Subject: Electric riveting spindle for our body shops

Hello,

We build car bodies in mixed aluminium and steel and join them with self-piercing rivets. Our robots carry C-frames, and we need a new electric setting spindle for them, about 400 a year over all plants. Our own fitters maintain the guns and we pay for every repair. They must be able to change a punch with the spindle still in its frame, and to renew worn running parts in our workshops.

The spindle must press with 50 kN at the punch over a stroke of 100 mm, and set one rivet every 3 seconds. The first lines use 3 mm rivets, which need up to 30 kN; larger ones follow. The sheets should be touched gently, with no more than 350 N. They must then be held with at least 7 kN before the rivet enters, rising to 13 kN when it is set. We record force and travel for each rivet and want the force within 3% of full scale.

With the ram home it may be 800 mm long, or it will not pass the door openings. The robot allows 30 kg. The frame has a bore of 70 H7 through a boss 60 mm thick. Our rivet receiver slips over a round spigot of 14.5 mm, 19 mm long. Its catch needs a round groove of 3 mm radius, 10.5 mm across at the root and 7.5 mm from the end.

There is 400 V three-phase and 24 V, through one multipole plug of size 24 B. The shop is dusty, with oil and adhesive about, so we ask for IP54.

We aim to pay about 9,000 euros each, without the controller. We understand that you turn, mill, grind, cut gears, work sheet metal, weld and assemble, and buy castings, forgings, extrusions, mouldings, heat treatment, coatings, bearings and drives.

Kind regards,
Joining Technology, Body Shops

The designer's answer:

**What one rivet asks of the ram**

The punch needs 50 kN while the sheets are held with 13 kN. If one ram does both, it must give 63 kN. Going out and back at 100 mm/s takes 2 s, which leaves 1 s of the cycle for accelerating and setting. The high force lasts only over the last few millimetres, so the motor can be chosen for a short peak and stay uncooled.

**Staying under 800 mm**

Gearhead and motor together are about 410 mm long. Behind the ram they would make the spindle about 1,070 mm long. A hollow motor round the nut would be short, but it would have to give 72 N m by itself and be built to order, which the price does not allow. So a slim motor, built round a catalogue kit, stands beside the ram and a spur pair at the rear joins the two. The length is 720 mm with the ram home. The axes are 85 mm apart, which leaves 7.5 mm between the ram's cover and the motor casing.

**From 12 N m to 66 kN**

The motor gives 12.3 N m for 0.2 s. A 7:1 planetary gearhead and wheels of 45 and 40 teeth bring 12.3 × 7 × 40/45 × 0.94 = 72 N m to the nut. The 45-tooth wheel is the motor's. Equal wheels would give force that nobody needs and only 89 mm/s; this pair gives 100 mm/s at 7,500 rpm.

The screw has a 5 mm lead and 80% efficiency, so it takes 0.995 N m per kN. The thrust bearing takes another 0.088. That makes 66 kN at the ram. A ball screw carries its load on small point contacts. A planetary roller screw spreads it over nine threaded rollers, and at 25 × 5 has a static rating of 108 kN.

The gearhead sees 12.3 × 7 × 0.97 = 83.5 N m and is rated for 85. It has almost nothing in hand, so the drive's current limit has to be right.

**A force path that avoids the gear case**

The screw pushes back through the nut, its housing, a roller thrust bearing, a spool, a ring load cell and a support ring into the rear adapter. From there the main tube and the nose return the force to the ring nut on the C-frame. The gear case carries only the motor and the gears, with 72 / 0.040 = 1.8 kN at the teeth, and can be aluminium.

Tube and nose are tempered 42CrMo4. The tube is 85 mm outside and 78 mm inside. Its windows and screw holes leave about 580 mm², so 66 kN gives about 114 MPa. The nose is thinnest at the wiper's groove, under the ring nut's first threads: 419 mm², or at most 158 MPa from the setting force. The ring nut's preload adds to that; its torque and the thread's fatigue have to be worked out.

Motor current would be a cheaper measure of force, but screw friction drifts with grease and wear, and 3% would be out of reach. The 80 kN cell sits in the path itself. The tube's opening has at least 0.6 mm of play round the cell's outlet, so that no force passes the cell by.

**Keeping the screw from turning**

At 63 kN the screw wants to turn with 63 N m. Two track rollers, 34 mm off the axis, take 63 / (2 × 0.034) = 0.9 kN each, against a static rating of 2.4 kN. The tube's wall is 3.5 mm thick and a roller is 11 mm wide, so the slot's own edge would be a poor track. Each flank is therefore a separate hardened rail, held by three M3 screws. A worn rail is replaced, and the tube is kept.

**Touching, then holding**

An air cylinder could hold the sheets, but it needs a second supply and a valve. Two springs on the ram do it with no control, and cost the motor 13 kN.

The light spring has about 9 N/mm and gives 110 to 290 N over 20 mm. Then two cups butt and a die spring of 700 N/mm takes over. It is preloaded by 11.5 mm to 8 kN and reaches 13 kN after another 7 mm. Two millimetres later the punch guide meets the punch holder, so an overload spares the spring seats.

**The tools at the front**

The punch is hardened O1, 5.66 mm thick for 3 mm rivets. At 30 kN it carries 1,190 MPa; at 60 HRC, O1 yields at about 2,100. Standing 31 mm out of the guide, it would buckle at about 27 kN, so the receiver's bore must steady it. At 50 kN it would carry 1,990 MPa, so larger rivets need a thicker punch (5.66 × √(50/30) = 7.3 mm for the same stress) and a guide to suit. Until then we set the drive to hold the ram to 30 kN above the clamp spring's force, or the hardened tip could burst: 30 + 8 = 38 kN where the heavy spring takes over, rising to 30 + 13 = 43 kN when the rivet is set. The guide's spigot and groove follow the receiver.

**Running past the end**

Two millimetres beyond each end of the stroke, a hardened sleeve or washer on the screw's tail meets a stop face and squeezes the one polyurethane buffer between them. It gives up to 5 mm, and every slot has room for that.

**Making 400 a year**

A casting for the gear case would need a tool and still have to be bored. We mill both halves from 6061 plate. Most other pieces are turned, threads included, and then get their flats and slots by milling.

The housing would be 577 mm long with a stepped bore, more than our lathe takes, so it is a tube and a nose, centred by a pilot. The wheels are hobbed from 16MnCr5, case-hardened and ground. The motor casing is sawn from an extrusion that already has the connector's saddle. Screw, gearhead, motor kit, bearings, cell, connector and amplifier box are bought.

**Leads, air and dirt**

All supplies enter through the 24 B connector on the motor. Both switches are fixed in the sensor cover and only their actuators move, so no lead bends with the ram. The load cell's lead is tied up for delivery and plugs on just above the adapter.

The clamp tube displaces up to 246 cm³ per stroke (56 mm across, 100 mm long when it meets no sheet). A filtered breather lets that air in and out. A wiper closes the nose, and sealant and gaskets close the covers and the boxes.

**Assembly and repair**

The screw goes into its housing, then the bearings and the cell are stacked on. The clamp is added, and this whole drive slides into the tube from the rear after the rails are in. Adapter and nose close the tube. Rollers go in through the windows, then come the punch, the round cover, gears, motor, sensor cover and wiring.

A fitter changes the punch from the front. A hook spanner takes off the guide's nut, and a deep 12 mm socket reaches the punch nut 25 mm inside. Rollers and rails lie under a cover that comes off over the nose, so they are bench work.

**Check against the brief**

- Force of 50 kN: given by the drive on paper, with 66 − 13 = 53 kN at the screw's 80% efficiency (50 kN need about 76%, which is to be measured), but missed with the punch fitted, which is good for the 30 kN of the first lines.
- Stroke of 100 mm: met, with 2 mm free at each end.
- One rivet in 3 s: met for time by calculation. For heat, a ramp to peak over 0.1 s gives 12.3 × √(0.1/3/3) = 1.3 N m. With acceleration I estimate 1.6 against 1.8 N m rated; to be tested.
- Holding the sheets: met on paper for rivets up to 7 mm long, with 8 to 13 kN against 7 and 13. The touch is not shown to stay under 350 N: 290 N at most from the light spring and about 35 N of weight when it points down make 325, but a spring 10% too strong or a fast approach would exceed it. Springs must be sorted by load, and the approach speed found by trial. Holding needs a receiver that ends 31 mm in front of the guide's spigot, which is to be agreed.
- Force within 3%: to be tested at calibration. The cell also feels the clamp spring, which must be subtracted. Travel is read from the motor's resolver.
- Length of 800 mm: met, 720 mm.
- Mass of 30 kg: met on paper. My own target was 23.4 kg; the pieces add up to an estimated 26.5 kg, to be weighed.
- Frame, receiver, plug and supply: met. The seat is 70 g6 with 60 mm between collar and ring nut. The spigot is 14.5 × 19 mm, its groove 10.5 mm across at the root and 7.5 mm from the end.
- IP54: to be tested.
- Punch change in the frame: met. Renewable running parts: met on the bench for rollers and rails. Bushes, screw and bearings are harder to reach, because the tube's threads are locked and the nose is tightened to 750 N m. The tube's two threads therefore need a weak locking compound that a spanner can break. The model does not name it yet, and its hold under load is to be tested.
- Price: not costed. The catalogue motor kit and gearhead, the milled case and the spring clamp serve it.

Weak spots remain. The gearhead works at its limit; its life, and that of screw and bearings, has to be calculated. The tube's window corners need a fatigue test. There is no holding brake: if a hanging ram sinks without power, which is to be tested, the motor needs one. The clamp switch shows only that the clamp has come out again at home.

The model that follows lacks the thicker punch and its guide, so the 50 kN stay open until both are drawn. Their size has to be worked out from those rivets' heads, and a bore of 7.3 mm would leave the guide only (10.5 − 7.3) / 2 = 1.6 mm of wall at the groove. Before release, the force limit must be set in the drive and the compound tested.

design.py (build123d, millimetres) builds the pieces and their assembly, and ends with product, the parts list, where each made piece names the folder of its shop programs. Its other words: bodies: what moves as one, the first standing still; joins: how the copies of a body hold; joints: a tree, each at 0 in the pose drawn; after: joints that move first; stops: copies that meet at the end of a range; couples: gears, screws, belts and cables; followers: pushed along until they touch; springs: their two ends; cables: drawn only; order: each copy with the way it comes from, and how far; show: about six seconds of the product at work; stands: false if it is held, hung or bolted down; mounted: what a wall, door or bench holds; part_of: the larger machine; yearly: how many are made in a year; spec: the ratings, loads, sizes and flows of such a product; drives: what moves each axis; tools: tool points with their payload; unit: two parts of one bought reducer or screw. Part 1 of 5:

FILE: design.py
"""Z runs along the ram toward the punch, x from the ram to the motor. Names that end in _Z are heights in the product.
Pieces on the ram's axis have their own x toward the sensor cover; those on the motor's, toward the connector."""
import math

from build123d import *


# ---- Layout and motion
MOTOR_X = 85
COVER_ANGLE, CONNECTOR_ANGLE = -60, -15
STROKE, OVERRUN, LEAD = 100, 2, 5  # a buffered stop lies the overrun beyond each end of the stroke
BUFFER_TRAVEL = 5  # what the buffer gives beyond that; every slot has room for it
RUN_ON = OVERRUN + BUFFER_TRAVEL
LIGHT_TRAVEL, HEAVY_TRAVEL, CLAMP_RESERVE = 20, 7, 2  # the clamp gives way in two stages, and has a reserve before it goes solid
CLAMP_TRAVEL = LIGHT_TRAVEL + HEAVY_TRAVEL
CLAMP_SOLID = CLAMP_TRAVEL + CLAMP_RESERVE
SETTING_FORCE, CLAMP_FORCE, GEARHEAD_RATIO = 50000, 13000, 7
EDGE, SLIP, TIGHT = 0.5, 0.04, 0.02  # the usual lead-in chamfer, the play of a pilot or slide, and the press of a bearing in aluminium

# ---- Standard parts
PITCH = {3: 0.5, 4: 0.7, 5: 0.8, 6: 1, 8: 1.25, 10: 1.5, 12: 1}
CLEAR = {3: 3.4, 4: 4.5, 5: 5.5, 6: 6.6}
COUNTERBORE = {3: 6.5, 4: 8, 5: 10, 6: 11}
CAP_HEAD = {3: (5.5, 2.5), 4: (7, 3), 5: (8.5, 4), 6: (10, 5)}  # ISO 4762: head, key
PAN_HEAD = {3: (5.6, 2.4), 4: (8, 3.1)}  # ISO 7045: across, high
SUNK_HEAD = {3: (6.72, 2)}  # ISO 10642: head, key
GEAR_BEARING, ROTOR_BEARING, ROLLER = (25, 37, 7, 28.8), (12, 28, 8, 17.1), (8, 24, 11, 12.5)  # 6805, 6001, track roller LR50/8: bore, outside, width, inner ring
KEY_SHAFT_DEPTH, KEY_HUB_DEPTH = 3.5, 2.8  # DIN 6885
NIPPLE_THREAD, NIPPLE_L, NIPPLE_HEX, NIPPLE_H = 6, 4.5, 7, 3  # DIN 3405 A
PORT_THREAD, PORT_PITCH = 10, 1  # of the plugs over the grease nipples and the gearhead's clamp screw

# ---- Gear case
PLATE_D, PLATE_H, PLATE_PCD, PLATE_SCREWS, PLATE_GRIP = 76, 7, 65, 6, 2.6
CASE_Z, CASE_HALF, CASE_RAM_R, CASE_MOTOR_R, CASE_EDGE = PLATE_H, 28, 46.5, 66, 1
SEAM_Z, CASE_TOP_Z = CASE_Z + CASE_HALF, CASE_Z + 2 * CASE_HALF
CASE_FLOOR, CASE_WALL, CASE_BOSS_R, CASE_FILLET = 9, 3.5, 6.5, 6.5
CASE_SCREW_R, CASE_SCREW_ANGLES, CASE_WAIST_SCREW, CASE_SCREW_SINK = 59.5, (30, 85), (21, 45.5), 7
CASE_TAP, CASE_DRILL = 17, 21
GREASE_PORT_D, GREASE_PORT_R, GREASE_PORT_ANGLE = 8, 28, 30  # one under each access plate, beside the mesh
DOWEL_D, DOWEL_L, DOWEL_HOLE, DOWEL_X, DOWEL_Y = 6, 16, 11, 47, 52
DOWEL_PLAY, DOWEL_SLOT_L, DOWEL_SLOT_DEPTH = 0.02, 7, 9  # in the inner half one dowel has a hole, and the other a slot that points at it
PILOT_D, PILOT_H, PILOT_BORE = 34, 2, 30  # the lip that stops each bearing, in which plates, adapter and flange centre
LOW_BEARING_Z, HIGH_BEARING_Z = CASE_Z + PILOT_H, CASE_TOP_Z - PILOT_H - GEAR_BEARING[2]

# ---- Spur wheels
MODULE, MOTOR_TEETH, RAM_TEETH, BACKLASH, PRESSURE_ANGLE = 2, 45, 40, 0.12, 20
GEAR_W, GEAR_WEB, GEAR_RIM, HUB_D, WASHER_T = 20, 5, 4.5, 30, 1
GEAR_Z = SEAM_Z - GEAR_W / 2
HUB_Z, HUB_END_Z = LOW_BEARING_Z + GEAR_BEARING[2] + WASHER_T, HIGH_BEARING_Z - WASHER_T
GEAR_HOLES, GEAR_HOLE_MARGIN = 6, 2.5  # holes in the web lighten both wheels
MOTOR_HEX, MOTOR_HEX_Z, MOTOR_HEX_RELIEF = 14, 31, 17
RAM_HEX, RAM_HEX_Z, RAM_HEX_END_Z, RAM_SHAFT_D, RAM_GEAR_BORE = 17, 90, 112, 22, 16

# ---- Rear adapter
ADAPTER_D, ADAPTER_NECK_D, ADAPTER_NECK_Z, ADAPTER_Z, ADAPTER_CONE_Z, ADAPTER_TOP_Z, ADAPTER_LIP_D = 97, 80, 70, 74, 127, 131.5, 89
ADAPTER_ROOM_D, ADAPTER_RECESS_D, ADAPTER_FLOOR_Z, ADAPTER_LEDGE, ADAPTER_PCD, ADAPTER_SCREWS = 78, 90, 73, 9, 60, 6
SPANNER_HOLE_D, SPANNER_HOLE_DEPTH, SPANNER_HOLE_Z, SPANNER_HOLE_ANGLE, GREASE_HOLE_ANGLE = 6, 5, 81, -40, -85
CLOCK_THREAD, CLOCK_L, CLOCK_POINT, CLOCK_Z, CLOCK_ANGLE = 6, 8, (4, 3), 113, COVER_ANGLE + 180  # its dog point in a notch clocks the tube
TUBE_SHIM_T = 1  # chosen or stacked so that the tube's thread comes tight with the notch under the screw

# ---- Main housing: one piece of 580 mm with a stepped bore is beyond the lathe, so it is a tube and a nose
TUBE_D, TUBE_Z, TUBE_END_Z, FINE = 85, 110, 569, 1.5
TUBE_BORE, TUBE_SEAT_D, TUBE_SEAT_END_Z, TUBE_THREAD_END_Z = 78, 78.5, 226, 125
NOSE_THREAD_D, NOSE_Z, NOSE_THREAD_Z, NOSE_FLANGE_Z = 80, 546, 554, 578  # a pilot in the tube's seat centres the nose
NOSE_SPANNER_Z = (TUBE_END_Z + NOSE_FLANGE_Z) / 2
WINDOW_PLAY, WINDOW_R, WINDOW_Z = 0.6, 1.5, 127  # one slot, from under the adapter's lip; it has play round the load cell's outlet and the key, so that no force passes the cell by
SLOT_PLAY, SLOT_SPARE = 0.15, 1  # across a milled guide slot, and past the stop at its end
ROLLER_Z, ROLLER_Y, ROLLER_SLOT_W = 397, 28.5, ROLLER[1] + SLOT_PLAY
TRACK_L, TRACK_WINDOW_W, TRACK_WINDOW_R, TRACK_LEDGE_Y, TRACK_ROOT_R, TRACK_WING_X = 124, 30, 7, 35, 0.5, 24.5  # a track is as deep as its roller is wide
TRACK_Z, TRACK_TOP_Y, TRACK_WINDOW_L = ROLLER_Z + STROKE / 2, ROLLER_Y + ROLLER[2], STROKE + 2 * (RUN_ON + SLOT_SPARE) + ROLLER[1]
TRACK_THREAD, TRACK_SCREW_L, TRACK_SCREW_R = 3, 8, 42.3  # three countersunk screws hold each track, sunk under the wrap cover
TRACK_SCREW_ANGLE, TRACK_SCREW_STEP = 56, 25  # they keep off the window's edge and ends, where the tube's stress is highest
BRACKET_SLOT_W, BRACKET_SLOT_SPARE = 11, 4
PORT_SPOT_D, PORT_SPOT_R = 15, 41.8  # the two greasing ports, opposite the sensor cover
SEAT_D, SEAT_END_Z, RING_THREAD_D, NOSE_END_Z, MOUTH_D = 70, 660, 68, 687, 62
NOSE_BORE, NOSE_ROOM_D, NOSE_RECESS_D, BUSH_D, BUSH_L, BUSH_Z, WIPER_H, WIPER_Z = 57.5, 72, 63, 60, 20, 568, 6, 666
WIPER_GROOVE_W, WIPER_RIB_D = 4.2, 60.6  # the wiper snaps into a groove, behind a rib that lets the front bush pass
BUSH_PRESS = 0.08  # the bore closes by as much when the bush is pressed in
COLLAR_D, COLLAR_H, COLLAR_BORE = 93, 24, 71
RING_NUT_D, RING_NUT_Z, RING_NUT_H, RING_NUT_SLOT, RING_NUT_ANGLE = 94, 662, 20.5, (12, 4), 12

# ---- Nut housing and its bearings
JOURNAL_D, SPINDLE_Z, SPINDLE_THREAD_END_Z, SPINDLE_HEX_END_Z, SPINDLE_BORE = 35, 92, 105.5, 118, 29
SPINDLE_HEAD_D, SPINDLE_HEAD_Z, SPINDLE_WAIST_D, SPINDLE_BAND_W, SPINDLE_SHELL_D, SPINDLE_END_Z = 62, 239, 57, 16, 59, 345
NUT_D, NUT_Z, NUT_L, NUT_ROLLERS, NUT_KEYWAY, NUT_GREASE_D = 52, 260, 78, 9, (7, 3.5, 50), 3
NUT_MIDDLE_Z = NUT_Z + NUT_L / 2
CIRCLIP_GROOVE_D, CIRCLIP_GROOVE_W = 55, 2.15  # DIN 472 52 x 2
DOG_THREAD = 10
THRUST_D, THRUST_H, THRUST_ROLLER = 62, 18, 7.5  # 81207
BACK_THRUST_H, SHIM_T = 12, 0.5  # 51107
NEEDLE_D, NEEDLE_L = 42, 20  # HK3520
LOCKNUT_D, LOCKNUT_H, TAB_WASHER_D, TAB_WASHER_T, TAB_W, TAB_DEPTH = 52, 8, 57, 1.25, 6, 2.5  # KM7 and MB7
SUPPORT_Z, SUPPORT_FLANGE_D, SUPPORT_RECESS_D, SUPPORT_WEB_Z, SUPPORT_BORE = 104, 83, 69, 118, 37
CELL_Z, CELL_D, CELL_FACE_D, CELL_FLAT_X = 130, 66, 58, 31
SPOOL_Z, SPOOL_D, SPOOL_LUG_H, SPOOL_LUG_W, SPOOL_FLANGE_T, SPOOL_FILLET = 163, 50, 24, 18, 5, 6.5
SPOOL_END_Z = SPINDLE_HEAD_Z - THRUST_H
SPOOL_NIPPLE_Z = (SPOOL_Z + SPOOL_END_Z) / 2  # between the needle bearings, through which the grease goes on to both thrust bearings
PORT_ZS = (SPOOL_NIPPLE_Z, NUT_MIDDLE_Z)
SPOOL_KEY_W, SPOOL_KEY_L, SPOOL_KEY_Z, SPOOL_KEY_X, SPOOL_KEY_TOP_X, SPOOL_KEY_R = 13, 20, 175, 32, 41.5, 3
BLOCK_W, BLOCK_H, BLOCK_Z, BLOCK_TOP_X, BLOCK_SCREW = 16, 29, 146.5, 41, (3.8, 9.8)

# ---- Ram
SCREW_D, SLEEVE_Z, SLEEVE_END_Z, SCREW_JOURNAL_D = 25, 372, 406, 20
KEY_Z = (SLEEVE_Z + SLEEVE_END_Z) / 2
STOP_D, STOP_WASHER_T, STOP_RING_T, STOP_RING_BORE, STOP_TAP = 28, 4, 6, 25.6, 16
STOP_SHOULDER, STOP_THREAD, STOP_THREAD_L, STOP_HEAD = (10, 25), 8, 13, (16, 7)  # ISO 7379
BUFFER_D, BUFFER_BORE, BUFFER_H, BUFFER_NIP = 25, 10.5, 16, 0.2  # ISO 10069, pressed in at both ends
STOP_RING_Z = NUT_Z - STOP_RING_T
STOP_Z, SCREW_Z = SPINDLE_HEX_END_Z + OVERRUN, STOP_RING_Z - STROKE - OVERRUN  # stop sleeve, buffer and stop washer lie between them
BUFFER_Z, STOP_HEAD_Z = SCREW_Z - STOP_WASHER_T + BUFFER_NIP - BUFFER_H, SCREW_Z - STOP_SHOULDER[1]
SLEEVE_D, SLEEVE_FLAT_Y, SLEEVE_FLAT_X = 47, 22, 22
BUSHING_D, PIN_HEAD_D, PIN_HEAD_T, PIN_THREAD_L, PIN_KEY = 12, 11, 2.5, 10, 4
HOLDER_D, HOLDER_STUB, HOLDER_STUB_L, HOLDER_FLANGE_D, HOLDER_FLATS, HOLDER_FLANGE_T, HOLDER_END_Z = 20, 10, 18, 30, 24, 6, 659
PUNCH_Z, PUNCH_HEAD_D, PUNCH_HEAD_T, PUNCH_SHANK_D, PUNCH_NECK_Z, PUNCH_TAPER_L = 641, 12.8, 5, 8, 666, 3
# The tip is for 3 mm rivets, which take up to 30 kN (1190 MPa; 1990 at the full force). In service the rivet receiver's bore steadies what stands out of the guide.
PUNCH_D, PUNCH_END_Z = 5.7, 720
PUNCH_NUT_THREAD, PUNCH_NUT_HEX, PUNCH_NUT_HEX_Z, PUNCH_NUT_END_Z = 14, 12, 660, 664  # with the guide off, a deep socket reaches it through the clamp head

# ---- Clamp
CLAMP_D, CLAMP_BORE, CLAMP_Z, CLAMP_END_Z, CLAMP_FLAT_X = 56, 48, 384, 677, 27
CLAMP_SPRING_BORE, CLAMP_FRONT_BORE, CLAMP_FRONT_Z = 50, 51, 524
CUP_D, CUP_Z, CUP_FLANGE_D, CUP_FLANGE_T, CUP_PILOT_D, CUP_PILOT_L, CUP_SLEEVE_L = 25, 414, 46, 4, 35, 4, 25
LIGHT_D, LIGHT_WIRE, LIGHT_COILS, LIGHT_FITTED, LIGHT_FREE = 44, 4, 4.5, 55, 67  # 110 to 290 N
# A die spring for a 50 hole and a 25 rod, 700 N/mm: 8 kN fitted and 13 kN at 10% of its length, which is 500 to 800 MPa in its wire
HEAVY_D, HEAVY_BORE, HEAVY_FREE, HEAVY_PRELOAD = 49, 26, 178, 11.5
FRONT_CUP_T, SPACER_T, HEAVY_PILOT_L, HEAVY_LEAD_IN = 6, 8, 15, 3
HEAVY_FITTED = HEAVY_FREE - HEAVY_PRELOAD
LIGHT_Z = CUP_Z + CUP_FLANGE_T
SHOULDER_Z = LIGHT_Z + LIGHT_FITTED
HEAVY_Z = SHOULDER_Z + FRONT_CUP_T
SPACER_Z = HEAVY_Z + HEAVY_FITTED
HEAD_Z = SPACER_Z + SPACER_T
HEAD_THREAD_D, HEAD_THREAD_Z, HEAD_ROOM_D, HEAD_FLANGE_T, HEAD_FLATS, HEAD_SPIGOT_D, HEAD_END_Z = 52, 657, 46, 4, 50, 36, 689
GUIDE_D, GUIDE_COLLAR_Z, GUIDE_SPIGOT_D, GUIDE_END_Z, GUIDE_GROOVE_Z, GUIDE_GROOVE_D, GUIDE_GROOVE_ROOT = 26, 697, 14.5, 716, 708.5, 6, 10.5
GUIDE_Z, GUIDE_FLANGE_D, GUIDE_FLANGE_T = 671, 32, 3.5
GUIDE_STOP_Z = HOLDER_END_Z + CLAMP_SOLID  # the clamp goes solid on the holder's end, so that no spring seat or flange bears an overload
GUIDE_ROOMS = ((HOLDER_D + 1, GUIDE_STOP_Z), (PUNCH_NUT_THREAD + 1, PUNCH_NUT_END_Z + CLAMP_SOLID + 0.5), (PUNCH_SHANK_D + 1, PUNCH_NECK_Z + PUNCH_TAPER_L + CLAMP_SOLID + 1))
GUIDE_NUT_D, GUIDE_NUT_Z, GUIDE_NUT_END_Z, GUIDE_NUT_SLOT, GUIDE_NUT_ANGLE = 49, 682, 695, (10, 3.5), -35

# ---- Covers and plates
WRAP_D, WRAP_Z, COVER_PLAY = 93, 370, 0.1
WRAP_SCREW_ZS, WRAP_WALL, WRAP_RECESSES = (385, 535), 2, ((400, 494), (504, 528))  # recesses lighten it
COVER_R, COVER_W, COVER_Z, COVER_SLOPE_Z, COVER_TIP_R, COVER_FOOT_X = 60.5, 65, 285, 535, 50, 28.5
RELIEF_X, RELIEF_END_Z = 46.5, 495  # the flat beside the motor
COVER_SCREWS, COVER_SCREW_X = ((-26.5, 531), (26.5, 531), (-26.5, 379)), 47.5
COVER_SPOT_D, COVER_SPOT_X = 4.5, 33  # takes the lip off the thread's slanted mouth
COVER_ROOM_X, COVER_ROOM_W, COVER_ROOM_Z, COVER_ROOM_END_Z, COVER_ROOM_R = 51.5, 38, 294, 550, 4.5
COVER_LANE_X, COVER_LANE_Y, COVER_LANE_END_Z = 53.3, -6, 503  # the room is deeper where the ram's bracket runs
COVER_TAP, COVER_DRILL = 5.3, 6.1  # blind threads for the switches
COVER_SOCKET_X, COVER_SOCKET_TAP = 51, (11, 13)
RATING_W, RATING_H, RATING_T, RATING_Z, RATING_ANGLE, RATING_MARGIN, RATING_PIN_D, RATING_CORNER = 58, 85, 0.8, 312.5, -160, 4.5, 2, 3
MOTOR_PLATE_W, MOTOR_PLATE_H, MOTOR_PLATE_T, MOTOR_PLATE_Z, MOTOR_PLATE_CORNER = 50, 34, 0.5, 211, 2

# ---- Switches: both are fixed in the sensor cover with their leads and its socket, and only their actuators move
SWITCH_D, SWITCH_L, SWITCH_X, SWITCH_Y, SWITCH_OUT = 5, 30, 48, 6.5, 6
BRACKET_T, BRACKET_SPAN, BRACKET_STEM_W, BRACKET_NECK_X, BRACKET_TOP_X, BRACKET_SCREW_STEP, BRACKET_SINK_D = 15, (-5, 11.5), 10, 43.2, 52.5, 7, 6
HOME_SCREW_X, RAM_SCREW_X, CLAMP_SCREW_X = 47.8, 49, 44  # the seats of the brackets' screws
FEELER_D, FEELER_HEAD_D, FEELER_HEAD_T, FEELER_STOP_D, FEELER_TAIL = 4, 8, 2, 5.5, 5
FEELER_TRAVEL = RUN_ON + 1.5  # more than the ram ever presses it in
FEELER_SPRING_D, FEELER_WIRE, FEELER_COILS, FEELER_FITTED, FEELER_FREE = 7.2, 0.5, 8, 15, 21
FEELER_OUT = FEELER_HEAD_T + FEELER_FITTED
RAM_BRACKET_Z = SLEEVE_Z + 1
HOME_BRACKET_Z = RAM_BRACKET_Z - FEELER_OUT - SWITCH_OUT - BRACKET_T
CLAMP_BRACKET_Z, CLAMP_FLAT_L = 423, 18
SENSOR_L, SENSOR_W, SENSOR_T, SENSOR_Y, SENSOR_Z, SENSOR_SCREWS, SENSOR_GAP = 28, 8, 5.5, -12, 407, (5, 13), 1  # the clamp's switch
VANE_X, VANE_SPAN = COVER_ROOM_X - SENSOR_T - SENSOR_GAP, (SENSOR_Y - SENSOR_W / 2, BRACKET_STEM_W / 2)  # it stands under that switch when the clamp is out and the ram home
SWITCH_LEAD_D, GROOVE_W, GROOVE_ZS, BEAD_ZS = 3, 4, (316, 404), (340, 383)  # that switch's lead is bedded in a groove

# ---- Motor
FLANGE_D, FLANGE_TOP_Z, FLANGE_COLLAR_D, FLANGE_COLLAR_Z, FLANGE_RELIEF_R = 94, 76, 68, 93, 50
FLANGE_PCD, FLANGE_SCREW_ANGLES, FLANGE_SCREW_Z = 81, (-120, -60, 0, 60, 120), 70.6
GEARHEAD_D, GEARHEAD_SEAM_Z, GEARHEAD_HOLE_Z, GEARHEAD_HOLE_ANGLE = 60, 143, 137, -22
GEARHEAD_Z, GEARHEAD_PCD, GEARHEAD_SCREW_Z, OUTPUT_D = 80, 49, 72, 17
GEARHEAD_FLATS, GEARHEAD_FLAT_Z, GEARHEAD_FLAT_L = 57, 155, 16
SUN_D, RING_GEAR_D, PLANET_Z, PLANET_W = 8, 48, 146, 22  # pitch circles of the 7:1 stage
SUN_HUB_D, SUN_HUB_L, SUN_SLIT, SUN_SCREW = 32, 21, 1.5, (9.5, 4.5, 179)  # the slit hub that clamps the rotor shaft, and its screw's seat
SUN_PLUG_Y, SUN_PLUG_L = 26, 8
CASING_SHIM_T = 0.5  # chosen so that the casing's thread comes tight with the connector at its angle
CASING_D, CASING_Z, CASING_CONE_Z, CASING_END_Z, CAP_D, CAP_END_Z, CAP_PCD, CAP_ANGLE = 62, 186, 446, 451, 60, 491, 49, -93
SADDLE_X, SADDLE_W, SADDLE_Z = 39, 47.8, 280
CASING_THREAD_D, CASING_THREAD_L, SHIELD_D, SHIELD_T, REAR_SHIELD_Z, CAP_SINK = 56, 10, 54, 12, 433, 5
STATOR_D, STATOR_BORE, STATOR_Z, STATOR_L, WINDING_L, STATOR_SLOTS = 52, 31, 232, 140, 14, 9
STATOR_END_Z = STATOR_Z + STATOR_L
STATOR_SHRINK, STATOR_STOP_D, STATOR_STOP_L = 0.08, 50, 4  # the casing is shrunk on against a shoulder; 0.03 is left at 80 K of warming
STATOR_RELIEF_D, STATOR_RELIEF_L = 52.2, 31  # in front of that shoulder, where the boring bar ends
MAGNET_D, SHAFT_D, SHAFT_END_D, SHAFT_Z, SHAFT_TAP, SHAFT_DRILL = 30, 15, 11, 173, 11, 13
SHAFT_GROOVE_W = 1.1  # DIN 471 15 x 1, against which the rotor is bonded
RESOLVER_D, RESOLVER_BORE, RESOLVER_Z, RESOLVER_L, RESOLVER_SEAT_D, RESOLVER_SHAFT_D = 37, 21, 460, 18, 41, 10  # size 15
RESOLVER_WASHER = (12, 4.3, 1)  # ISO 7093; the resolver's rotor is turned to zero with direct current in two phases, and then clamped
LEAD_WINDOW_W, LEAD_WINDOW_H, LEAD_WINDOW_Z = 18, 26, 404
RESOLVER_HOLE_D, RESOLVER_HOLE_R, RESOLVER_HOLES = 3, 16.4, 6  # the lead takes the hole that comes to lie nearest the window
FRONT_SHIELD_Z = CASING_Z + CASING_THREAD_L
FRONT_BEARING_Z, REAR_BEARING_Z = FRONT_SHIELD_Z + SHIELD_T - ROTOR_BEARING[2], REAR_SHIELD_Z
WAVE_WASHER_HIGH = 1.4  # working height of the washer that preloads both bearings, 3.4 free
WAVE_Z = FRONT_BEARING_Z - WAVE_WASHER_HIGH
EARTH_Y, EARTH_Z, EARTH_WINDOW, EARTH_WASHER_T, GROMMET_T = 14, 353, (11, 6, 26), 0.5, 0.8
EARTH_PAD_D, EARTH_PAD_DEPTH = 10, 0.3  # spot-faced bare after painting

# ---- Multipole connector
HOOD_Z, HOOD_L, HOOD_W, HOOD_R, HOOD_FOOT_L, HOOD_FOOT_T, HOOD_END_X, SEAL_T = 361, 135, 48, 6, 162, 4, 126, 5
HOOD_WALL, HOOD_SCREW = 4, (14, 43)
BOSS_X, BOSS_R, BOSS_END, BOSS_THREAD, REDUCER_HEX, REDUCER_T = 70.5, 23, 82, 32, 40, 4.5
# The mating face is of size 24 B: insert screws at 104 x 27, modules 14.65 apart, and a mouth whose seal takes the hood's rim of 120 x 43
HOOD_MOUTH, INSERT_SCREW, MODULE_STEP = (37, 115), (13.5, 52), 14.65
INSERT_X, INSERT_T, MODULE_W, MODULE_BACK_X, MODULE_FACE_X = 122, 3, 34, 108, 137.5
SEAL_LAND_T, SEAL_LIP = 2.5, (43, 127)  # the hood's rim bears on the land, inside the raised lip
LEVER_PIVOT_X, LEVER_PIVOT, LEVER_T, LEVER_Y, LEVER_OPEN, LEVER_PIN_D, LEVER_PIN_L, LEVER_PIN_HEAD = 121, 41.5, 4.5, 24.5, 155, 4.5, 8, (5.5, 1)
LEVER_EYE_R, LEVER_EYE_ANGLES, LEVER_EDGE_R = 8, (232, 45), 1
LEVER_REACH, LEVER_BRIDGE_T, LEVER_BEND_R, LEVER_INNER_R = 31, 3, 13, 6  # the cheeks sweep round into the bridge
# Outlines about the pivot, as (x, y, corner radius); the cheek's runs from the eye over the bridge and round the hook back to the eye
LEVER_OUTLINE = ((27, -15.5, 8), (32, -18.5, 0), (32, -28.5, 0), (-4, -31, 25), (-14, -29, 2.5), (-13.5, -24, 10), (-12, -19.5, 1.5), (-1.5, -22, 3), (1, -11, 1.5))
LEVER_FOLD = ((-16, -27, 0), (-4, -29.5, 20), (9, -28.5, 2), (9, -11.5, 2), (-16, -11.5, 0))  # each hook is doubled, with a steel spring between its two walls
LEVER_SPRING = ((-13, -27.6, 2), (-4, -29.5, 20), (9, -28.5, 2), (9, -12.5, 2), (1.5, -12.5, 1), (-1.5, -22, 3.5), (-12, -17.5, 2))
LEVER_SPRING_T = 1.5  # it reaches into the cheek as far as the fold does
LEVER_TAB, LEVER_TAB_W, LEVER_TAB_R = ((29, -24.5, 0), (29, -28, 0), (41.5, -30.5, 0), (42, -27.5, 0)), 32, 1

# ---- Amplifier box
BOX_X, BOX_Z, BOX_W, BOX_H, BOX_R, BOX_PLATE_T, BOX_DEPTH, LID_T = 67.5, 358, 73, 111, 6, 13, 27, 11
LID_SCREW, LID_SCREW_SINK, BOX_SOCKET_Z, BOX_BLANK_Z, BOX_SOCKET_Y = (31, 50), 4.5, 330, 383, -50
BOX_WALL, BOX_SCREW, BOX_LEAD_X, BOX_LEAD_D, BOX_POST_H, BOX_PLATE_ROOM = 3, (13, 44), 26, 8, 5, (36, 70)
BOARD_W, BOARD_H, BOARD_T, BOARD_X, BOARD_HOLE, BOARD_HOLE_D = 50, 76, 1.6, -5, (20.5, 33.5), 3.2
BOARD_PLUGS, BOARD_PLUG_H = ((17, 4), (17, -19)), 7  # to the controller and to the load cell
LEAD_D, MOUNT_W, MOUNT_T, TIE_W, TIE_T = 5.5, 25, 1.5, 3, 1
HANK_X, HANK_Y, HANK_W, HANK_L, TIE_ZS = 22, -53, 13, 41, (381, 374, 307)


# ---- Helpers
LOW = (Align.CENTER, Align.CENTER, Align.MIN)
HIGH = (Align.CENTER, Align.CENTER, Align.MAX)
CUT = Mode.SUBTRACT


def contour(start, rows, way=1):
    """Corners (diameter, height over start) of a turned outside, or with way=-1 of a bore.
    A row is (diameter, the height where it ends), and may add the chamfers at its two ends. A cone has two diameters."""
    ends = [row[0] if isinstance(row[0], tuple) else (row[0], row[0]) for row in rows]
    points, z = [], start
    for k, (row, (first, last)) in enumerate(zip(rows, ends)):
        before = way * (first - ends[k - 1][1]) / 2 if k else math.inf
        after = way * (last - ends[k + 1][0]) / 2 if k + 1 < len(rows) else math.inf
        sizes = row[2:] or (EDGE, EDGE)
        a, b = (min(size, step) if step > 0.1 and first == last > 0 else 0 for size, step in zip(sizes, (before, after)))
        points += [(first - 2 * way * a, z), (first, z + a), (last, row[1] - b), (last - 2 * way * b, row[1])]
        z = row[1]
    points = [(round(d, 3), round(z - start, 3)) for d, z in points]
    return [p for k, p in enumerate(points) if not k or p != points[k - 1]]


def turning(start, outside, inside=None):
    """The outside and the bore of a turned piece whose own origin lies at the height start."""
    return contour(start, outside), contour(start, inside or [(0, outside[-1][1])], -1)


def half_section(shape):
    """The sketch that a turned piece is revolved from."""
    outside, inside = shape
    with BuildSketch(Plane.XZ) as sketch:
        Polygon(*[(d / 2, z) for d, z in outside + inside[::-1]], align=None)
    return sketch.sketch


def revolved(shape):
    """A piece that is turned and nothing else."""
    with BuildPart() as piece:
        revolve(half_section(shape), Axis.Z)
    return piece.part


def ring(outside, bore, height, edge=0):
    return revolved(turning(0, [(outside, height, edge, edge)], [(bore, height, edge, edge)]))


def polar(radius, angle, x=0):
    return x + radius * math.cos(math.radians(angle)), radius * math.sin(math.radians(angle))


def bolt_circle(diameter, count, start=0, x=0):
    return [polar(diameter / 2, start + k * 360 / count, x) for k in range(count)]


def corners(half_x, half_y):
    return [(a * half_x, b * half_y) for a in (-1, 1) for b in (-1, 1)]


def radial(angle, radius, z):
    """A place on a cylinder: its z points outward and its y along the cylinder."""
    return Plane((*polar(radius, angle), z), (*polar(1, angle + 90), 0), (*polar(1, angle), 0)).location


def hexagon(flats, turn=0):
    with BuildSketch() as sketch:
        RegularPolygon(flats / 2, 6, major_radius=False, rotation=turn)
    return sketch.sketch


def blind_hole(d, depth):
    """What a twist drill leaves under z = 0."""
    return revolved(([(0, -depth - 0.3 * d), (d, -depth), (d, 0)], [(0, 0)]))


def tapped_hole(d, thread, drilled):
    core = d - PITCH[d]
    return revolved(([(0, -drilled - 0.3 * core), (core, -drilled), (core, -thread), (d, -thread), (d, 0)], [(0, 0)]))


def flat_tapped_hole(d, thread, drilled):
    """The same with a flat floor, for a thin wall."""
    core = d - PITCH[d]
    return revolved(([(0, -drilled), (core, -drilled), (core, -thread), (d, -thread), (d, 0)], [(0, 0)]))


def hook_slots(diameter, slot, turn=0):
    """Four slots for a hook spanner; their corners have the cutter's radius."""
    width, depth = slot
    with BuildSketch() as sketch:
        with PolarLocations(diameter / 2, 4, turn):
            RectangleRounded(2 * depth, width, 2.5)
    return sketch.sketch


# ---- Gear case
def mirrored(points):
    return [(x, side * y) for x, y in points for side in (1, -1)]


CASE_SCREWS = mirrored([CASE_WAIST_SCREW, *(polar(CASE_SCREW_R, a, MOTOR_X) for a in CASE_SCREW_ANGLES)])
DOWELS = mirrored([(DOWEL_X, DOWEL_Y)])
AXES = [(0, 0), (MOTOR_X, 0)]
GREASE_PORTS = [polar(GREASE_PORT_R, GREASE_PORT_ANGLE), polar(GREASE_PORT_R, 180 - GREASE_PORT_ANGLE, MOTOR_X)]
PLATE_HOLES = bolt_circle(PLATE_PCD, PLATE_SCREWS)
ADAPTER_HOLES = bolt_circle(ADAPTER_PCD, ADAPTER_SCREWS)
FLANGE_HOLES = [polar(FLANGE_PCD / 2, a) for a in FLANGE_SCREW_ANGLES]


def case_outline(inset=0):
    """Two round ends and the tangents between them."""
    small, large = CASE_RAM_R - inset, CASE_MOTOR_R - inset
    touch = 90 + math.degrees(math.asin((large - small) / MOTOR_X))
    with BuildSketch() as sketch:
        with BuildLine():
            ThreePointArc(polar(small, touch), (-small, 0), polar(small, -touch))
            Line(polar(small, -touch), polar(large, -touch, MOTOR_X))
            ThreePointArc(polar(large, -touch, MOTOR_X), (MOTOR_X + large, 0), polar(large, touch, MOTOR_X))
            Line(polar(large, touch, MOTOR_X), polar(small, touch))
        make_face()
    return sketch.sketch


def case_room():
    room = case_outline(CASE_WALL)
    with BuildSketch() as sketch:
        add(room)
        with Locations(*CASE_SCREWS, *DOWELS):
            Circle(CASE_BOSS_R, mode=CUT)
        feet = [v for v in sketch.vertices() if any(abs(math.dist((v.X, v.Y), p) - CASE_BOSS_R) < 0.01 for p in CASE_SCREWS + DOWELS)]
        fillet([v for v in feet if v.distance_to(room.faces()[0].outer_wire()) < 0.01], CASE_FILLET)
    return sketch.sketch


BEARING_SEAT = contour(0, [(PILOT_D, PILOT_H, 0.3, 0), (GEAR_BEARING[1], CASE_FLOOR)], -1)  # H7: the outer ring slides in, up to the lip


def case_half():
    """What both halves share: the parting face lies on z = 0, the floor below."""
    with BuildPart() as half:
        extrude(case_outline(), -CASE_HALF)
        chamfer(half.faces().sort_by(Axis.Z)[0].edges(), CASE_EDGE)
        chamfer(half.faces().sort_by(Axis.Z)[-1].edges(), 0.3)
        extrude(case_room(), CASE_FLOOR - CASE_HALF, mode=CUT)
        with Locations(*[(x, y, -CASE_HALF) for x, y in AXES]):
            add(revolved((BEARING_SEAT, [(0, 0), (0, CASE_FLOOR)])), mode=CUT)
    return half.part


def dowel_slot():
    with BuildSketch() as sketch:
        with Locations(DOWELS[1]):
            SlotOverall(DOWEL_SLOT_L, DOWEL_D + DOWEL_PLAY, rotation=90)
    return sketch.sketch


def make_outer_case():
    with BuildPart() as case:
        add(case_half())
        with Locations(*DOWELS):
            add(blind_hole(DOWEL_D, DOWEL_HOLE), mode=CUT)
        with Locations(Plane.XY.offset(-CASE_HALF).rotated((180, 0, 0))):
            with Locations(*CASE_SCREWS):
                CounterBoreHole(CLEAR[6] / 2, COUNTERBORE[6] / 2, CASE_SCREW_SINK)
        with Locations(*AXES):
            with Locations(*PLATE_HOLES):
                Hole(4 / 2)
        with Locations(*GREASE_PORTS):
            Hole(GREASE_PORT_D / 2)
    return case.part


def make_inner_case():
    with BuildPart() as case:
        add(case_half())
        with Locations(DOWELS[0]):
            add(blind_hole(DOWEL_D + DOWEL_PLAY, DOWEL_HOLE), mode=CUT)
        extrude(dowel_slot(), -DOWEL_SLOT_DEPTH, mode=CUT)
        with Locations(*CASE_SCREWS):
            add(tapped_hole(6, CASE_TAP, CASE_DRILL), mode=CUT)
        with Locations(*ADAPTER_HOLES):
            Hole(CLEAR[6] / 2)
        with Locations(*[(MOTOR_X + x, y) for x, y in FLANGE_HOLES]):
            Hole(5 / 2)
    return case.part


ACCESS_PLATE = turning(0, [(PLATE_D, PLATE_H, 1, 0.3), (PILOT_D - SLIP, PLATE_H + PILOT_H, 0, 0.4)], [(0, PLATE_H - 2), (PILOT_BORE, PLATE_H + PILOT_H, 0, 0.3)])


def make_access_plate():
    with BuildPart() as plate:
        revolve(half_section(ACCESS_PLATE), Axis.Z)
        with Locations(Plane.XY.rotated((180, 0, 0))):
            with Locations(*PLATE_HOLES):
                CounterBoreHole(CLEAR[4] / 2, COUNTERBORE[4] / 2, PLATE_H - PLATE_GRIP)
    return plate.part


# ---- Spur wheels
def tip_diameter(teeth):
    return MODULE * (teeth + 2)


def rim_bore(teeth):
    return MODULE * (teeth - 2.5) - 2 * GEAR_RIM


def web_holes(teeth):
    """Their diameter and their places."""
    return (rim_bore(teeth) - HUB_D) / 2 - 2 * GEAR_HOLE_MARGIN, bolt_circle((rim_bore(teeth) + HUB_D) / 2, GEAR_HOLES)


def tooth_outline(teeth):
    """Involute teeth, one of them on +x."""
    pitch, alpha = MODULE * teeth / 2, math.radians(PRESSURE_ANGLE)
    base, root, tip = pitch * math.cos(alpha), pitch - 1.25 * MODULE, pitch + MODULE
    involute = lambda a: math.tan(a) - a
    half = lambda r: math.degrees((math.pi * MODULE / 2 - BACKLASH) / (2 * pitch) + involute(alpha) - involute(math.acos(min(base / r, 1))))
    flank, step = (root, pitch - 0.1 * MODULE, tip), 360 / teeth
    with BuildSketch() as sketch:
        with BuildLine():
            for middle in (k * step for k in range(teeth)):
                ThreePointArc(*(polar(r, middle - half(r)) for r in flank))
                ThreePointArc(*(polar(tip, middle + side * half(tip)) for side in (-1, 0, 1)))
                ThreePointArc(*(polar(r, middle + half(r)) for r in flank[::-1]))
                ThreePointArc(polar(root, middle + half(root)), polar(root, middle + step / 2), polar(root, middle + step - half(root)))
        make_face()
    return sketch.sketch


def wheel_rows(teeth):
    journal = GEAR_BEARING[0] + 0.01  # k5
    return [(journal, HUB_Z), (HUB_D, GEAR_Z), (tip_diameter(teeth), GEAR_Z + GEAR_W, 0, 0), (HUB_D, HUB_END_Z), (journal, CASE_TOP_Z - PILOT_H)]


def spur_wheel(shape, teeth):
    """A wheel with its journals, toothed, recessed from below and drilled."""
    hole_d, holes = web_holes(teeth)
    with BuildPart() as wheel:
        revolve(half_section(shape), Axis.Z)
        extrude(tooth_outline(teeth), shape[0][-1][1], mode=Mode.INTERSECT)
        with BuildSketch(Plane.XY.offset(GEAR_Z - LOW_BEARING_Z)):
            Circle(rim_bore(teeth) / 2)
            Circle(HUB_D / 2, mode=CUT)
        extrude(amount=GEAR_W - GEAR_WEB, mode=CUT)
        with Locations(*holes):
            Hole(hole_d / 2)
    return wheel.part


MOTOR_GEAR = turning(LOW_BEARING_Z, wheel_rows(MOTOR_TEETH), [(MOTOR_HEX_RELIEF, MOTOR_HEX_Z), (MOTOR_HEX, CASE_TOP_Z - PILOT_H, 0, 1.5)])
RAM_GEAR = turning(LOW_BEARING_Z, [*wheel_rows(RAM_TEETH), (RAM_SHAFT_D, RAM_HEX_END_Z, 0, 3)], [(RAM_GEAR_BORE, RAM_HEX_Z - 6, EDGE, 0), (0, RAM_HEX_END_Z)])


def make_motor_gear():
    with BuildPart() as gear:
        add(spur_wheel(MOTOR_GEAR, MOTOR_TEETH))
        extrude(hexagon(MOTOR_HEX), CASE_TOP_Z, mode=CUT)
    return gear.part


def make_ram_gear():
    with BuildPart() as gear:
        add(spur_wheel(RAM_GEAR, RAM_TEETH))
        with BuildSketch(Plane.XY.offset(RAM_HEX_Z - LOW_BEARING_Z)):
            Circle(RAM_SHAFT_D)
            add(hexagon(RAM_HEX - 0.1), mode=CUT)
        extrude(amount=RAM_HEX_END_Z - RAM_HEX_Z, mode=CUT)
    return gear.part


# ---- Housing
PILOT_Z, TUBE_SHIM_Z = CASE_TOP_Z - PILOT_H, SUPPORT_Z - TUBE_SHIM_T
REAR_ADAPTER = turning(
    PILOT_Z,
    [(PILOT_D - SLIP, CASE_TOP_Z, 0.4, 0), (ADAPTER_NECK_D, ADAPTER_NECK_Z), ((ADAPTER_D - 4, ADAPTER_D), ADAPTER_Z), (ADAPTER_D, ADAPTER_CONE_Z), ((ADAPTER_D, ADAPTER_LIP_D), ADAPTER_TOP_Z)],
    [(PILOT_BORE, ADAPTER_FLOOR_Z, 0.3, 0), (ADAPTER_ROOM_D, SPANNER_HOLE_Z + 5, 0, 0), (ADAPTER_RECESS_D, TUBE_SHIM_Z - ADAPTER_LEDGE), (ADAPTER_ROOM_D, TUBE_SHIM_Z, 0, 0.3),
     (SUPPORT_FLANGE_D + 0.2, SUPPORT_Z, 0, 0.2), (TUBE_D + 0.5, SUPPORT_Z + 4), (TUBE_D, TUBE_THREAD_END_Z - 2), (TUBE_D + 0.1, ADAPTER_TOP_Z, 0, EDGE)])
SPANNER_HOLES = [SPANNER_HOLE_ANGLE + 90 * k for k in range(4)]


def make_rear_adapter():
    with BuildPart() as adapter:
        revolve(half_section(REAR_ADAPTER), Axis.Z)
        with Locations(*ADAPTER_HOLES):
            Hole(6 / 2)
        with Locations(*[radial(a, ADAPTER_D / 2, SPANNER_HOLE_Z - PILOT_Z) for a in SPANNER_HOLES]):
            add(blind_hole(SPANNER_HOLE_D, SPANNER_HOLE_DEPTH), mode=CUT)
        with Locations(radial(GREASE_HOLE_ANGLE, ADAPTER_D / 2, SPANNER_HOLE_Z - PILOT_Z)):
            Cylinder(4 / 2, ADAPTER_D / 4, align=HIGH, mode=CUT)
        with Locations(radial(CLOCK_ANGLE, ADAPTER_D / 2, CLOCK_Z - PILOT_Z)):
            Cylinder(CLOCK_THREAD / 2, ADAPTER_D / 4, align=HIGH, mode=CUT)
    return adapter.part


TUBE_SHIM = (SUPPORT_FLANGE_D, ADAPTER_ROOM_D, TUBE_SHIM_T)


def make_tube_shim():
    return ring(*TUBE_SHIM)


MAIN_TUBE = turning(TUBE_Z, [(TUBE_D, TUBE_END_Z, 1, 0.3)],
                    [(TUBE_SEAT_D, TUBE_SEAT_END_Z, EDGE, 0), (TUBE_BORE, NOSE_Z - 1, 0, 0), (TUBE_SEAT_D, NOSE_THREAD_Z - 3, 0, 0.3), (NOSE_THREAD_D + 0.4, NOSE_THREAD_Z), (NOSE_THREAD_D, TUBE_END_Z, 0, 0.3)])
RATING_PIN_TURN = math.degrees((RATING_W / 2 - RATING_MARGIN) / (TUBE_D / 2 + RATING_T / 2))
RATING_PINS = [(RATING_ANGLE + a, RATING_Z + z) for a, z in corners(RATING_PIN_TURN, RATING_H / 2 - RATING_MARGIN)]


def bracket_screws(z):
    return [z + (BRACKET_T + side * BRACKET_SCREW_STEP) / 2 for side in (-1, 1)]


def side_face(x, z=0):
    """The plane that looks toward the sensor cover at x; its own x is y, its own y the height in the product, for a piece whose origin lies at the height z."""
    return Plane((x, 0, -z), (0, 1, 0), (1, 0, 0))


def flank_face(y=0, x=0, z=0):
    """The plane that looks toward -y; its own x and y are the product's x and height, for a piece whose origin lies at x and z."""
    return Plane((-x, y, -z), (1, 0, 0), (0, -1, 0))


def window(width, low, high, radius):
    with BuildSketch() as sketch:
        with Locations((0, (low + high) / 2)):
            if radius < width / 2:
                RectangleRounded(width, high - low, radius)
            else:
                SlotOverall(high - low, width, rotation=90)
    return sketch.sketch


def block_window(play):
    return window(BLOCK_W + 2 * play, BLOCK_Z - BLOCK_H / 2 - play, BLOCK_Z + BLOCK_H / 2 + play, WINDOW_R + play)


def key_window(play):
    return window(SPOOL_KEY_W + 2 * play, SPOOL_KEY_Z - SPOOL_KEY_L / 2 - play, SPOOL_KEY_Z + SPOOL_KEY_L / 2 + play, SPOOL_KEY_R + play)


def cell_window():
    with BuildSketch() as sketch:
        add(window(BLOCK_W + 2 * WINDOW_PLAY, WINDOW_Z, BLOCK_Z + BLOCK_H / 2 + WINDOW_PLAY, WINDOW_R + WINDOW_PLAY))
        add(window(SPOOL_KEY_W + 2 * WINDOW_PLAY, BLOCK_Z, SPOOL_KEY_Z + SPOOL_KEY_L / 2 + WINDOW_PLAY, SPOOL_KEY_R + WINDOW_PLAY))
    return sketch.sketch


def make_sealant():
    """The soft bead that closes the slot round the outlet and the key."""
    with BuildPart() as bead:
        with BuildSketch(side_face(0, TUBE_Z)):
            add(cell_window())
            add([block_window(0), key_window(-SLIP)], mode=CUT)
        extrude(amount=BLOCK_TOP_X - 0.5)
        Cylinder(TUBE_SEAT_D / 2 + 0.1, TUBE_SEAT_END_Z - TUBE_Z, align=LOW, mode=CUT)
    return bead.part


def track_window():
    return window(TRACK_WINDOW_W, -TRACK_WINDOW_L / 2, TRACK_WINDOW_L / 2, TRACK_WINDOW_R)

def track_section():
    """The flank that the roller runs on, a lip that bears on the edge of the tube's window, and a wing that lies against the tube's bore."""
    with BuildSketch() as sketch:
        with Locations((ROLLER_SLOT_W / 2, ROLLER_Y)):
            Rectangle(TRACK_WING_X - ROLLER_SLOT_W / 2, TRACK_LEDGE_Y - ROLLER_Y, align=(Align.MIN, Align.MIN))
        Circle(TUBE_BORE / 2, mode=Mode.INTERSECT)
        with Locations((ROLLER_SLOT_W / 2, ROLLER_Y)):
            Rectangle((TRACK_WINDOW_W - ROLLER_SLOT_W) / 2, ROLLER[2], align=(Align.MIN, Align.MIN))
    return sketch.sketch


def track_screws(radius):
    return [radial(TRACK_SCREW_ANGLE, radius, k * TRACK_SCREW_STEP) for k in (-1, 0, 1)]


TRACK_TURNS = [Rot(0, 0, half) * Rot(0, over, 0) for over in (0, 180) for half in (0, 180)]  # the first two take the torque of setting, the others that of the return


def tube_screws(radius):
    """The places of all the tracks' screws, in the main tube."""
    return [Pos(0, 0, TRACK_Z - TUBE_Z) * turn * place for turn in TRACK_TURNS for place in track_screws(radius)]


def make_roller_track():
    """The tube's wall is thinner than a roller is wide, so each flank of its two slots is a hardened rail, screwed in and renewable.
    A roller's 0.9 kN presses the lip on the window's edge and the wing into the bore, so that the screws only keep the rail on its seat."""
    with BuildPart() as track:
        extrude(track_section(), TRACK_L / 2, both=True)
        fillet(track.edges().filter_by(Axis.Z).sort_by_distance((TRACK_WINDOW_W / 2, TRACK_LEDGE_Y, 0))[0], TRACK_ROOT_R)
        chamfer(track.faces().sort_by(Axis.Y)[-1].edges(), EDGE)
        with Locations(*track_screws(TUBE_BORE / 2)):
            Hole(TRACK_THREAD / 2)
    return track.part


def bracket_slot():
    spare = RUN_ON + BRACKET_SLOT_SPARE
    return window(BRACKET_SLOT_W, RAM_BRACKET_Z - spare, CLAMP_BRACKET_Z + BRACKET_T + STROKE + spare, BRACKET_SLOT_W)


def clock_notch():
    width = CLOCK_POINT[0] + SLIP
    return window(width, TUBE_Z - width, CLOCK_Z + width, width)


def make_main_tube():
    with BuildPart() as tube:
        revolve(half_section(MAIN_TUBE), Axis.Z)
        with BuildSketch(side_face(0, TUBE_Z)):
            add(cell_window())
            add(bracket_slot())
        extrude(amount=TUBE_D, mode=CUT)
        with BuildSketch(side_face(0, TUBE_Z)):
            add(clock_notch())
        extrude(amount=-TUBE_D, mode=CUT)
        with BuildSketch(flank_face(z=TUBE_Z - TRACK_Z)):
            add(track_window())
        extrude(amount=TUBE_D, both=True, mode=CUT)
        with Locations(*tube_screws(TRACK_SCREW_R)):
            CounterSinkHole(CLEAR[TRACK_THREAD] / 2, SUNK_HEAD[TRACK_THREAD][0] / 2, 10, 90)
        with Locations(*[radial(180, PORT_SPOT_R, z - TUBE_Z) for z in PORT_ZS]):
            Cylinder(PORT_SPOT_D / 2, 2, align=LOW, mode=CUT)
            Cylinder(PORT_THREAD / 2, 10, mode=CUT)
        with Locations(side_face(COVER_SPOT_X, TUBE_Z)):
            with Locations(*COVER_SCREWS):
                Cylinder(COVER_SPOT_D / 2, 10, align=LOW, mode=CUT)
                Cylinder(4 / 2, 20, mode=CUT)
        with Locations(*[radial(180, TUBE_D / 2, z - TUBE_Z) for z in WRAP_SCREW_ZS]):
            Cylinder(3 / 2, 10, mode=CUT)
        with Locations(*[radial(a - COVER_ANGLE, TUBE_D / 2, z - TUBE_Z) for a, z in RATING_PINS]):
            Cylinder(RATING_PIN_D / 2, 10, mode=CUT)
    return tube.part


COLLAR_END_Z = NOSE_FLANGE_Z + COLLAR_H
NOSE = turning(
    NOSE_Z,
    [(TUBE_SEAT_D - SLIP, NOSE_THREAD_Z), (NOSE_THREAD_D, TUBE_END_Z - 3, 1, 0), (NOSE_THREAD_D - 2.3, TUBE_END_Z), (TUBE_D, NOSE_FLANGE_Z, 0.3, 0.3), (COLLAR_BORE - 2 * SLIP, COLLAR_END_Z - 2, 0, 1),
     (SEAT_D - 0.02, SEAT_END_Z), (RING_THREAD_D - 2.3, SEAT_END_Z + 3), (RING_THREAD_D, NOSE_END_Z, 0, 1)],  # the frame seat is 70 g6, the ring nut's thread M68 x 1.5
    [(NOSE_ROOM_D, BUSH_Z), (BUSH_D, BUSH_Z + BUSH_L), (NOSE_BORE, BUSH_Z + BUSH_L + 3, EDGE, 0), (NOSE_RECESS_D, WIPER_Z - BUSH_L - 3),
     (NOSE_BORE, WIPER_Z - BUSH_L, 0, EDGE), (BUSH_D, WIPER_Z), (MOUTH_D, WIPER_Z + WIPER_GROOVE_W), (WIPER_RIB_D, WIPER_Z + WIPER_H, 0, (MOUTH_D - WIPER_RIB_D) / 2), (MOUTH_D, NOSE_END_Z)])
GUIDE_BUSH = turning(0, [(BUSH_D + BUSH_PRESS, BUSH_L)], [(CLAMP_D + BUSH_PRESS, BUSH_L)])
COLLAR = turning(0, [(COLLAR_D, COLLAR_H, EDGE, 1.5)], [(COLLAR_BORE, COLLAR_H, 0.8, 1.5)])
RING_NUT = turning(0, [(RING_NUT_D, RING_NUT_H, 1, 1.5)], [(RING_THREAD_D, RING_NUT_H)])
NOSE_SPANNER_HOLES = [radial(45 + 90 * k, TUBE_D / 2, NOSE_SPANNER_Z - NOSE_Z) for k in range(4)]


def make_nose():
    """A ring spanner with four pins tightens it to 750 N m, above the ram's pull; the covers hide the holes."""
    with BuildPart() as nose:
        revolve(half_section(NOSE), Axis.Z)
        with Locations(*NOSE_SPANNER_HOLES):
            add(blind_hole(SPANNER_HOLE_D, SPANNER_HOLE_DEPTH), mode=CUT)
    return nose.part


def make_guide_bush():
    return revolved(GUIDE_BUSH)


def make_collar():
    """It slips on, so that the wrap cover can come off; in service the ring nut clamps the C-frame against it."""
    return revolved(COLLAR)


def make_ring_nut():
    with BuildPart() as nut:
        revolve(half_section(RING_NUT), Axis.Z)
        extrude(hook_slots(RING_NUT_D, RING_NUT_SLOT), RING_NUT_H, mode=CUT)
    return nut.part


def make_wiper():
    return revolved(turning(0, [(MOUTH_D + 0.2, WIPER_H - 2, 0.3, 0), ((MOUTH_D - 2, CLAMP_D + 1), WIPER_H)], [(CLAMP_D + 1.5, 2, 0, 0), ((CLAMP_D + 1.5, CLAMP_D - 0.6), WIPER_H)]))


def make_breather():
    """The clamp tube displaces 250 cm3 at each stroke; this filter lets the air in and out, and comes off for greasing the roller nut."""
    with BuildPart() as breather:
        add(shank(PORT_THREAD, 5))
        extrude(hexagon(12), 3)
        revolve(half_section(turning(0, [(10, 4.5, 0, 1)])), Axis.Z)
        Cylinder(6 / 2, 5, align=HIGH, mode=CUT)
    return breather.part


def make_grease_nipple():
    with BuildPart() as nipple:
        add(shank(NIPPLE_THREAD, NIPPLE_L))
        extrude(hexagon(NIPPLE_HEX), NIPPLE_H)
        with Locations((0, 0, NIPPLE_H)):
            CounterSinkHole(1, 2.5, counter_sink_angle=120)
    return nipple.part


# ---- Nut housing and what it turns in
CIRCLIP_Z = NUT_Z + NUT_L
NUT_HOUSING = turning(
    SPINDLE_Z,
    [(JOURNAL_D, SPINDLE_THREAD_END_Z, 1, 0), (JOURNAL_D - 0.01, SPINDLE_HEAD_Z - 8), (JOURNAL_D + 0.01, SPINDLE_HEAD_Z - 2, 0, 0), (JOURNAL_D - 0.8, SPINDLE_HEAD_Z),
     (SPINDLE_HEAD_D, NUT_Z), (SPINDLE_WAIST_D, NUT_MIDDLE_Z - SPINDLE_BAND_W / 2), (SPINDLE_HEAD_D, NUT_MIDDLE_Z + SPINDLE_BAND_W / 2), (SPINDLE_SHELL_D, SPINDLE_END_Z)],
    [(RAM_HEX, SPINDLE_HEX_END_Z, 2, 0), (SPINDLE_BORE, STOP_RING_Z, 0, 0), (NUT_D, CIRCLIP_Z, 0, 0), (CIRCLIP_GROOVE_D, CIRCLIP_Z + CIRCLIP_GROOVE_W), (NUT_D, SPINDLE_END_Z, 0, 1)])


def tab_slot():
    return window(TAB_W, SPINDLE_Z - TAB_W, SPINDLE_THREAD_END_Z + 3, TAB_W)


def make_nut_housing():
    with BuildPart() as housing:
        revolve(half_section(NUT_HOUSING), Axis.Z)
        extrude(hexagon(RAM_HEX), SPINDLE_HEX_END_Z - SPINDLE_Z, mode=CUT)
        with BuildSketch(side_face(JOURNAL_D / 2 - TAB_DEPTH, SPINDLE_Z)):
            add(tab_slot())
        extrude(amount=TAB_DEPTH, mode=CUT)
        for angle, d in ((0, DOG_THREAD), (180, NIPPLE_THREAD)):
            with Locations(radial(angle, 0, NUT_MIDDLE_Z - SPINDLE_Z)):
                Cylinder(d / 2, SPINDLE_HEAD_D, align=LOW, mode=CUT)
    return housing.part


SPOOL_FIT_D = TUBE_SEAT_D - 0.1
SPOOL = turning(SPOOL_Z, [(SPOOL_FIT_D, SPOOL_Z + SPOOL_LUG_H, EDGE, 0), (SPOOL_D, SPOOL_END_Z - SPOOL_FLANGE_T), (SPOOL_FIT_D, SPOOL_END_Z + 2, 0, EDGE)],
                [(NEEDLE_D - TIGHT, SPOOL_END_Z), (THRUST_D + 1, SPOOL_END_Z + 2)])
SUPPORT_RING = turning(SUPPORT_Z, [(SUPPORT_FLANGE_D, TUBE_Z, 0.3, 0.3), (SPOOL_FIT_D, SUPPORT_WEB_Z + 5), ((SPOOL_FIT_D - 4, CELL_FACE_D), CELL_Z), (NEEDLE_D - SLIP, CELL_Z + 2)],
                       [(SUPPORT_RECESS_D, SUPPORT_WEB_Z), (SUPPORT_BORE, CELL_Z + 2)])


def spool_lugs():
    """Three lugs centre the rear end; one of them carries the key."""
    with BuildSketch() as sketch:
        Circle(SPOOL_D / 2)
        with PolarLocations(0, 3):
            Rectangle(TUBE_D / 2 + 5, SPOOL_LUG_W, align=(Align.MIN, Align.CENTER))
        fillet([v for v in sketch.vertices() if abs(math.hypot(v.X, v.Y) - SPOOL_D / 2) < 0.01 and abs(v.Y) > 1], SPOOL_FILLET)
    return sketch.sketch


def make_spool():
    with BuildPart() as spool:
        revolve(half_section(SPOOL), Axis.Z)
        with BuildSketch():
            Circle(TUBE_D / 2)
            add(spool_lugs(), mode=CUT)
        extrude(amount=SPOOL_LUG_H, mode=CUT)
        with BuildSketch(side_face(SPOOL_KEY_X, SPOOL_Z)):
            add(key_window(0))
        extrude(amount=TUBE_D, mode=CUT)
        with Locations(radial(180, 0, SPOOL_NIPPLE_Z - SPOOL_Z)):
            Cylinder(NIPPLE_THREAD / 2, SPOOL_D, align=LOW, mode=CUT)
    return spool.part


def spool_key_outline():
    return window(SPOOL_KEY_W - 2 * SLIP, SLIP - SPOOL_KEY_L / 2, SPOOL_KEY_L / 2 - SLIP, SPOOL_KEY_R - SLIP)


def make_spool_key():
    with BuildPart() as key:
        extrude(spool_key_outline(), SPOOL_KEY_TOP_X - SPOOL_KEY_X)
        chamfer(key.edges().filter_by(Plane.XY), 0.3)
    return key.part


def make_support_ring():
    return revolved(SUPPORT_RING)


BLOCK_SCREWS = [(-side * BLOCK_SCREW[0], side * BLOCK_SCREW[1]) for side in (1, -1)]


def make_load_cell():
    height = SPOOL_Z - CELL_Z
    with BuildPart() as cell:
        revolve(half_section(turning(0, [(CELL_FACE_D, 1), (CELL_D, height - 1), (CELL_FACE_D, height)], [(NEEDLE_D, 4), (NEEDLE_D + 6, height - 4), (NEEDLE_D, height)])), Axis.Z)
        with Locations(side_face(CELL_FLAT_X, CELL_Z - BLOCK_Z)):
            Box(CELL_D, CELL_D, 5, align=LOW, mode=CUT)
            with Locations(*BLOCK_SCREWS):
                Cylinder(3 / 2, 6, align=HIGH, mode=CUT)
    return cell.part


def make_socket_block():
    """The load cell's outlet, with its round four-pole socket."""
    high = BLOCK_TOP_X - CELL_FLAT_X
    with BuildPart() as block:
        Box(BLOCK_W, BLOCK_H, high, align=LOW)
        fillet(block.edges().filter_by(Axis.Z), WINDOW_R)
        revolve(half_section(turning(0, [(13, high + 2), (9, high + 8)])), Axis.Z)
        with Locations((0, 0, high + 8)):
            Cylinder(6.5 / 2, 5, align=HIGH, mode=CUT)
            with Locations(*[(x, y, -5) for x, y in bolt_circle(3.4, 4)]):
                Cylinder(0.4, 4, align=LOW)
        with Locations(*[(x, y, high) for x, y in BLOCK_SCREWS]):
            CounterBoreHole(CLEAR[3] / 2, COUNTERBORE[3] / 2, 3)
    return block.part


def make_thrust_washer(bore):
    return ring(THRUST_D, bore, (THRUST_H - THRUST_ROLLER) / 2, EDGE)


def make_thrust_rollers():
    middle = (THRUST_D + JOURNAL_D) / 4
    with BuildPart() as cage:
        add(Pos(0, 0, -2) * ring(THRUST_D - 1, JOURNAL_D + 1, 4))
        with PolarLocations(middle, 15):
            Cylinder(THRUST_ROLLER / 2, THRUST_ROLLER, rotation=(0, 90, 0))
    return cage.part
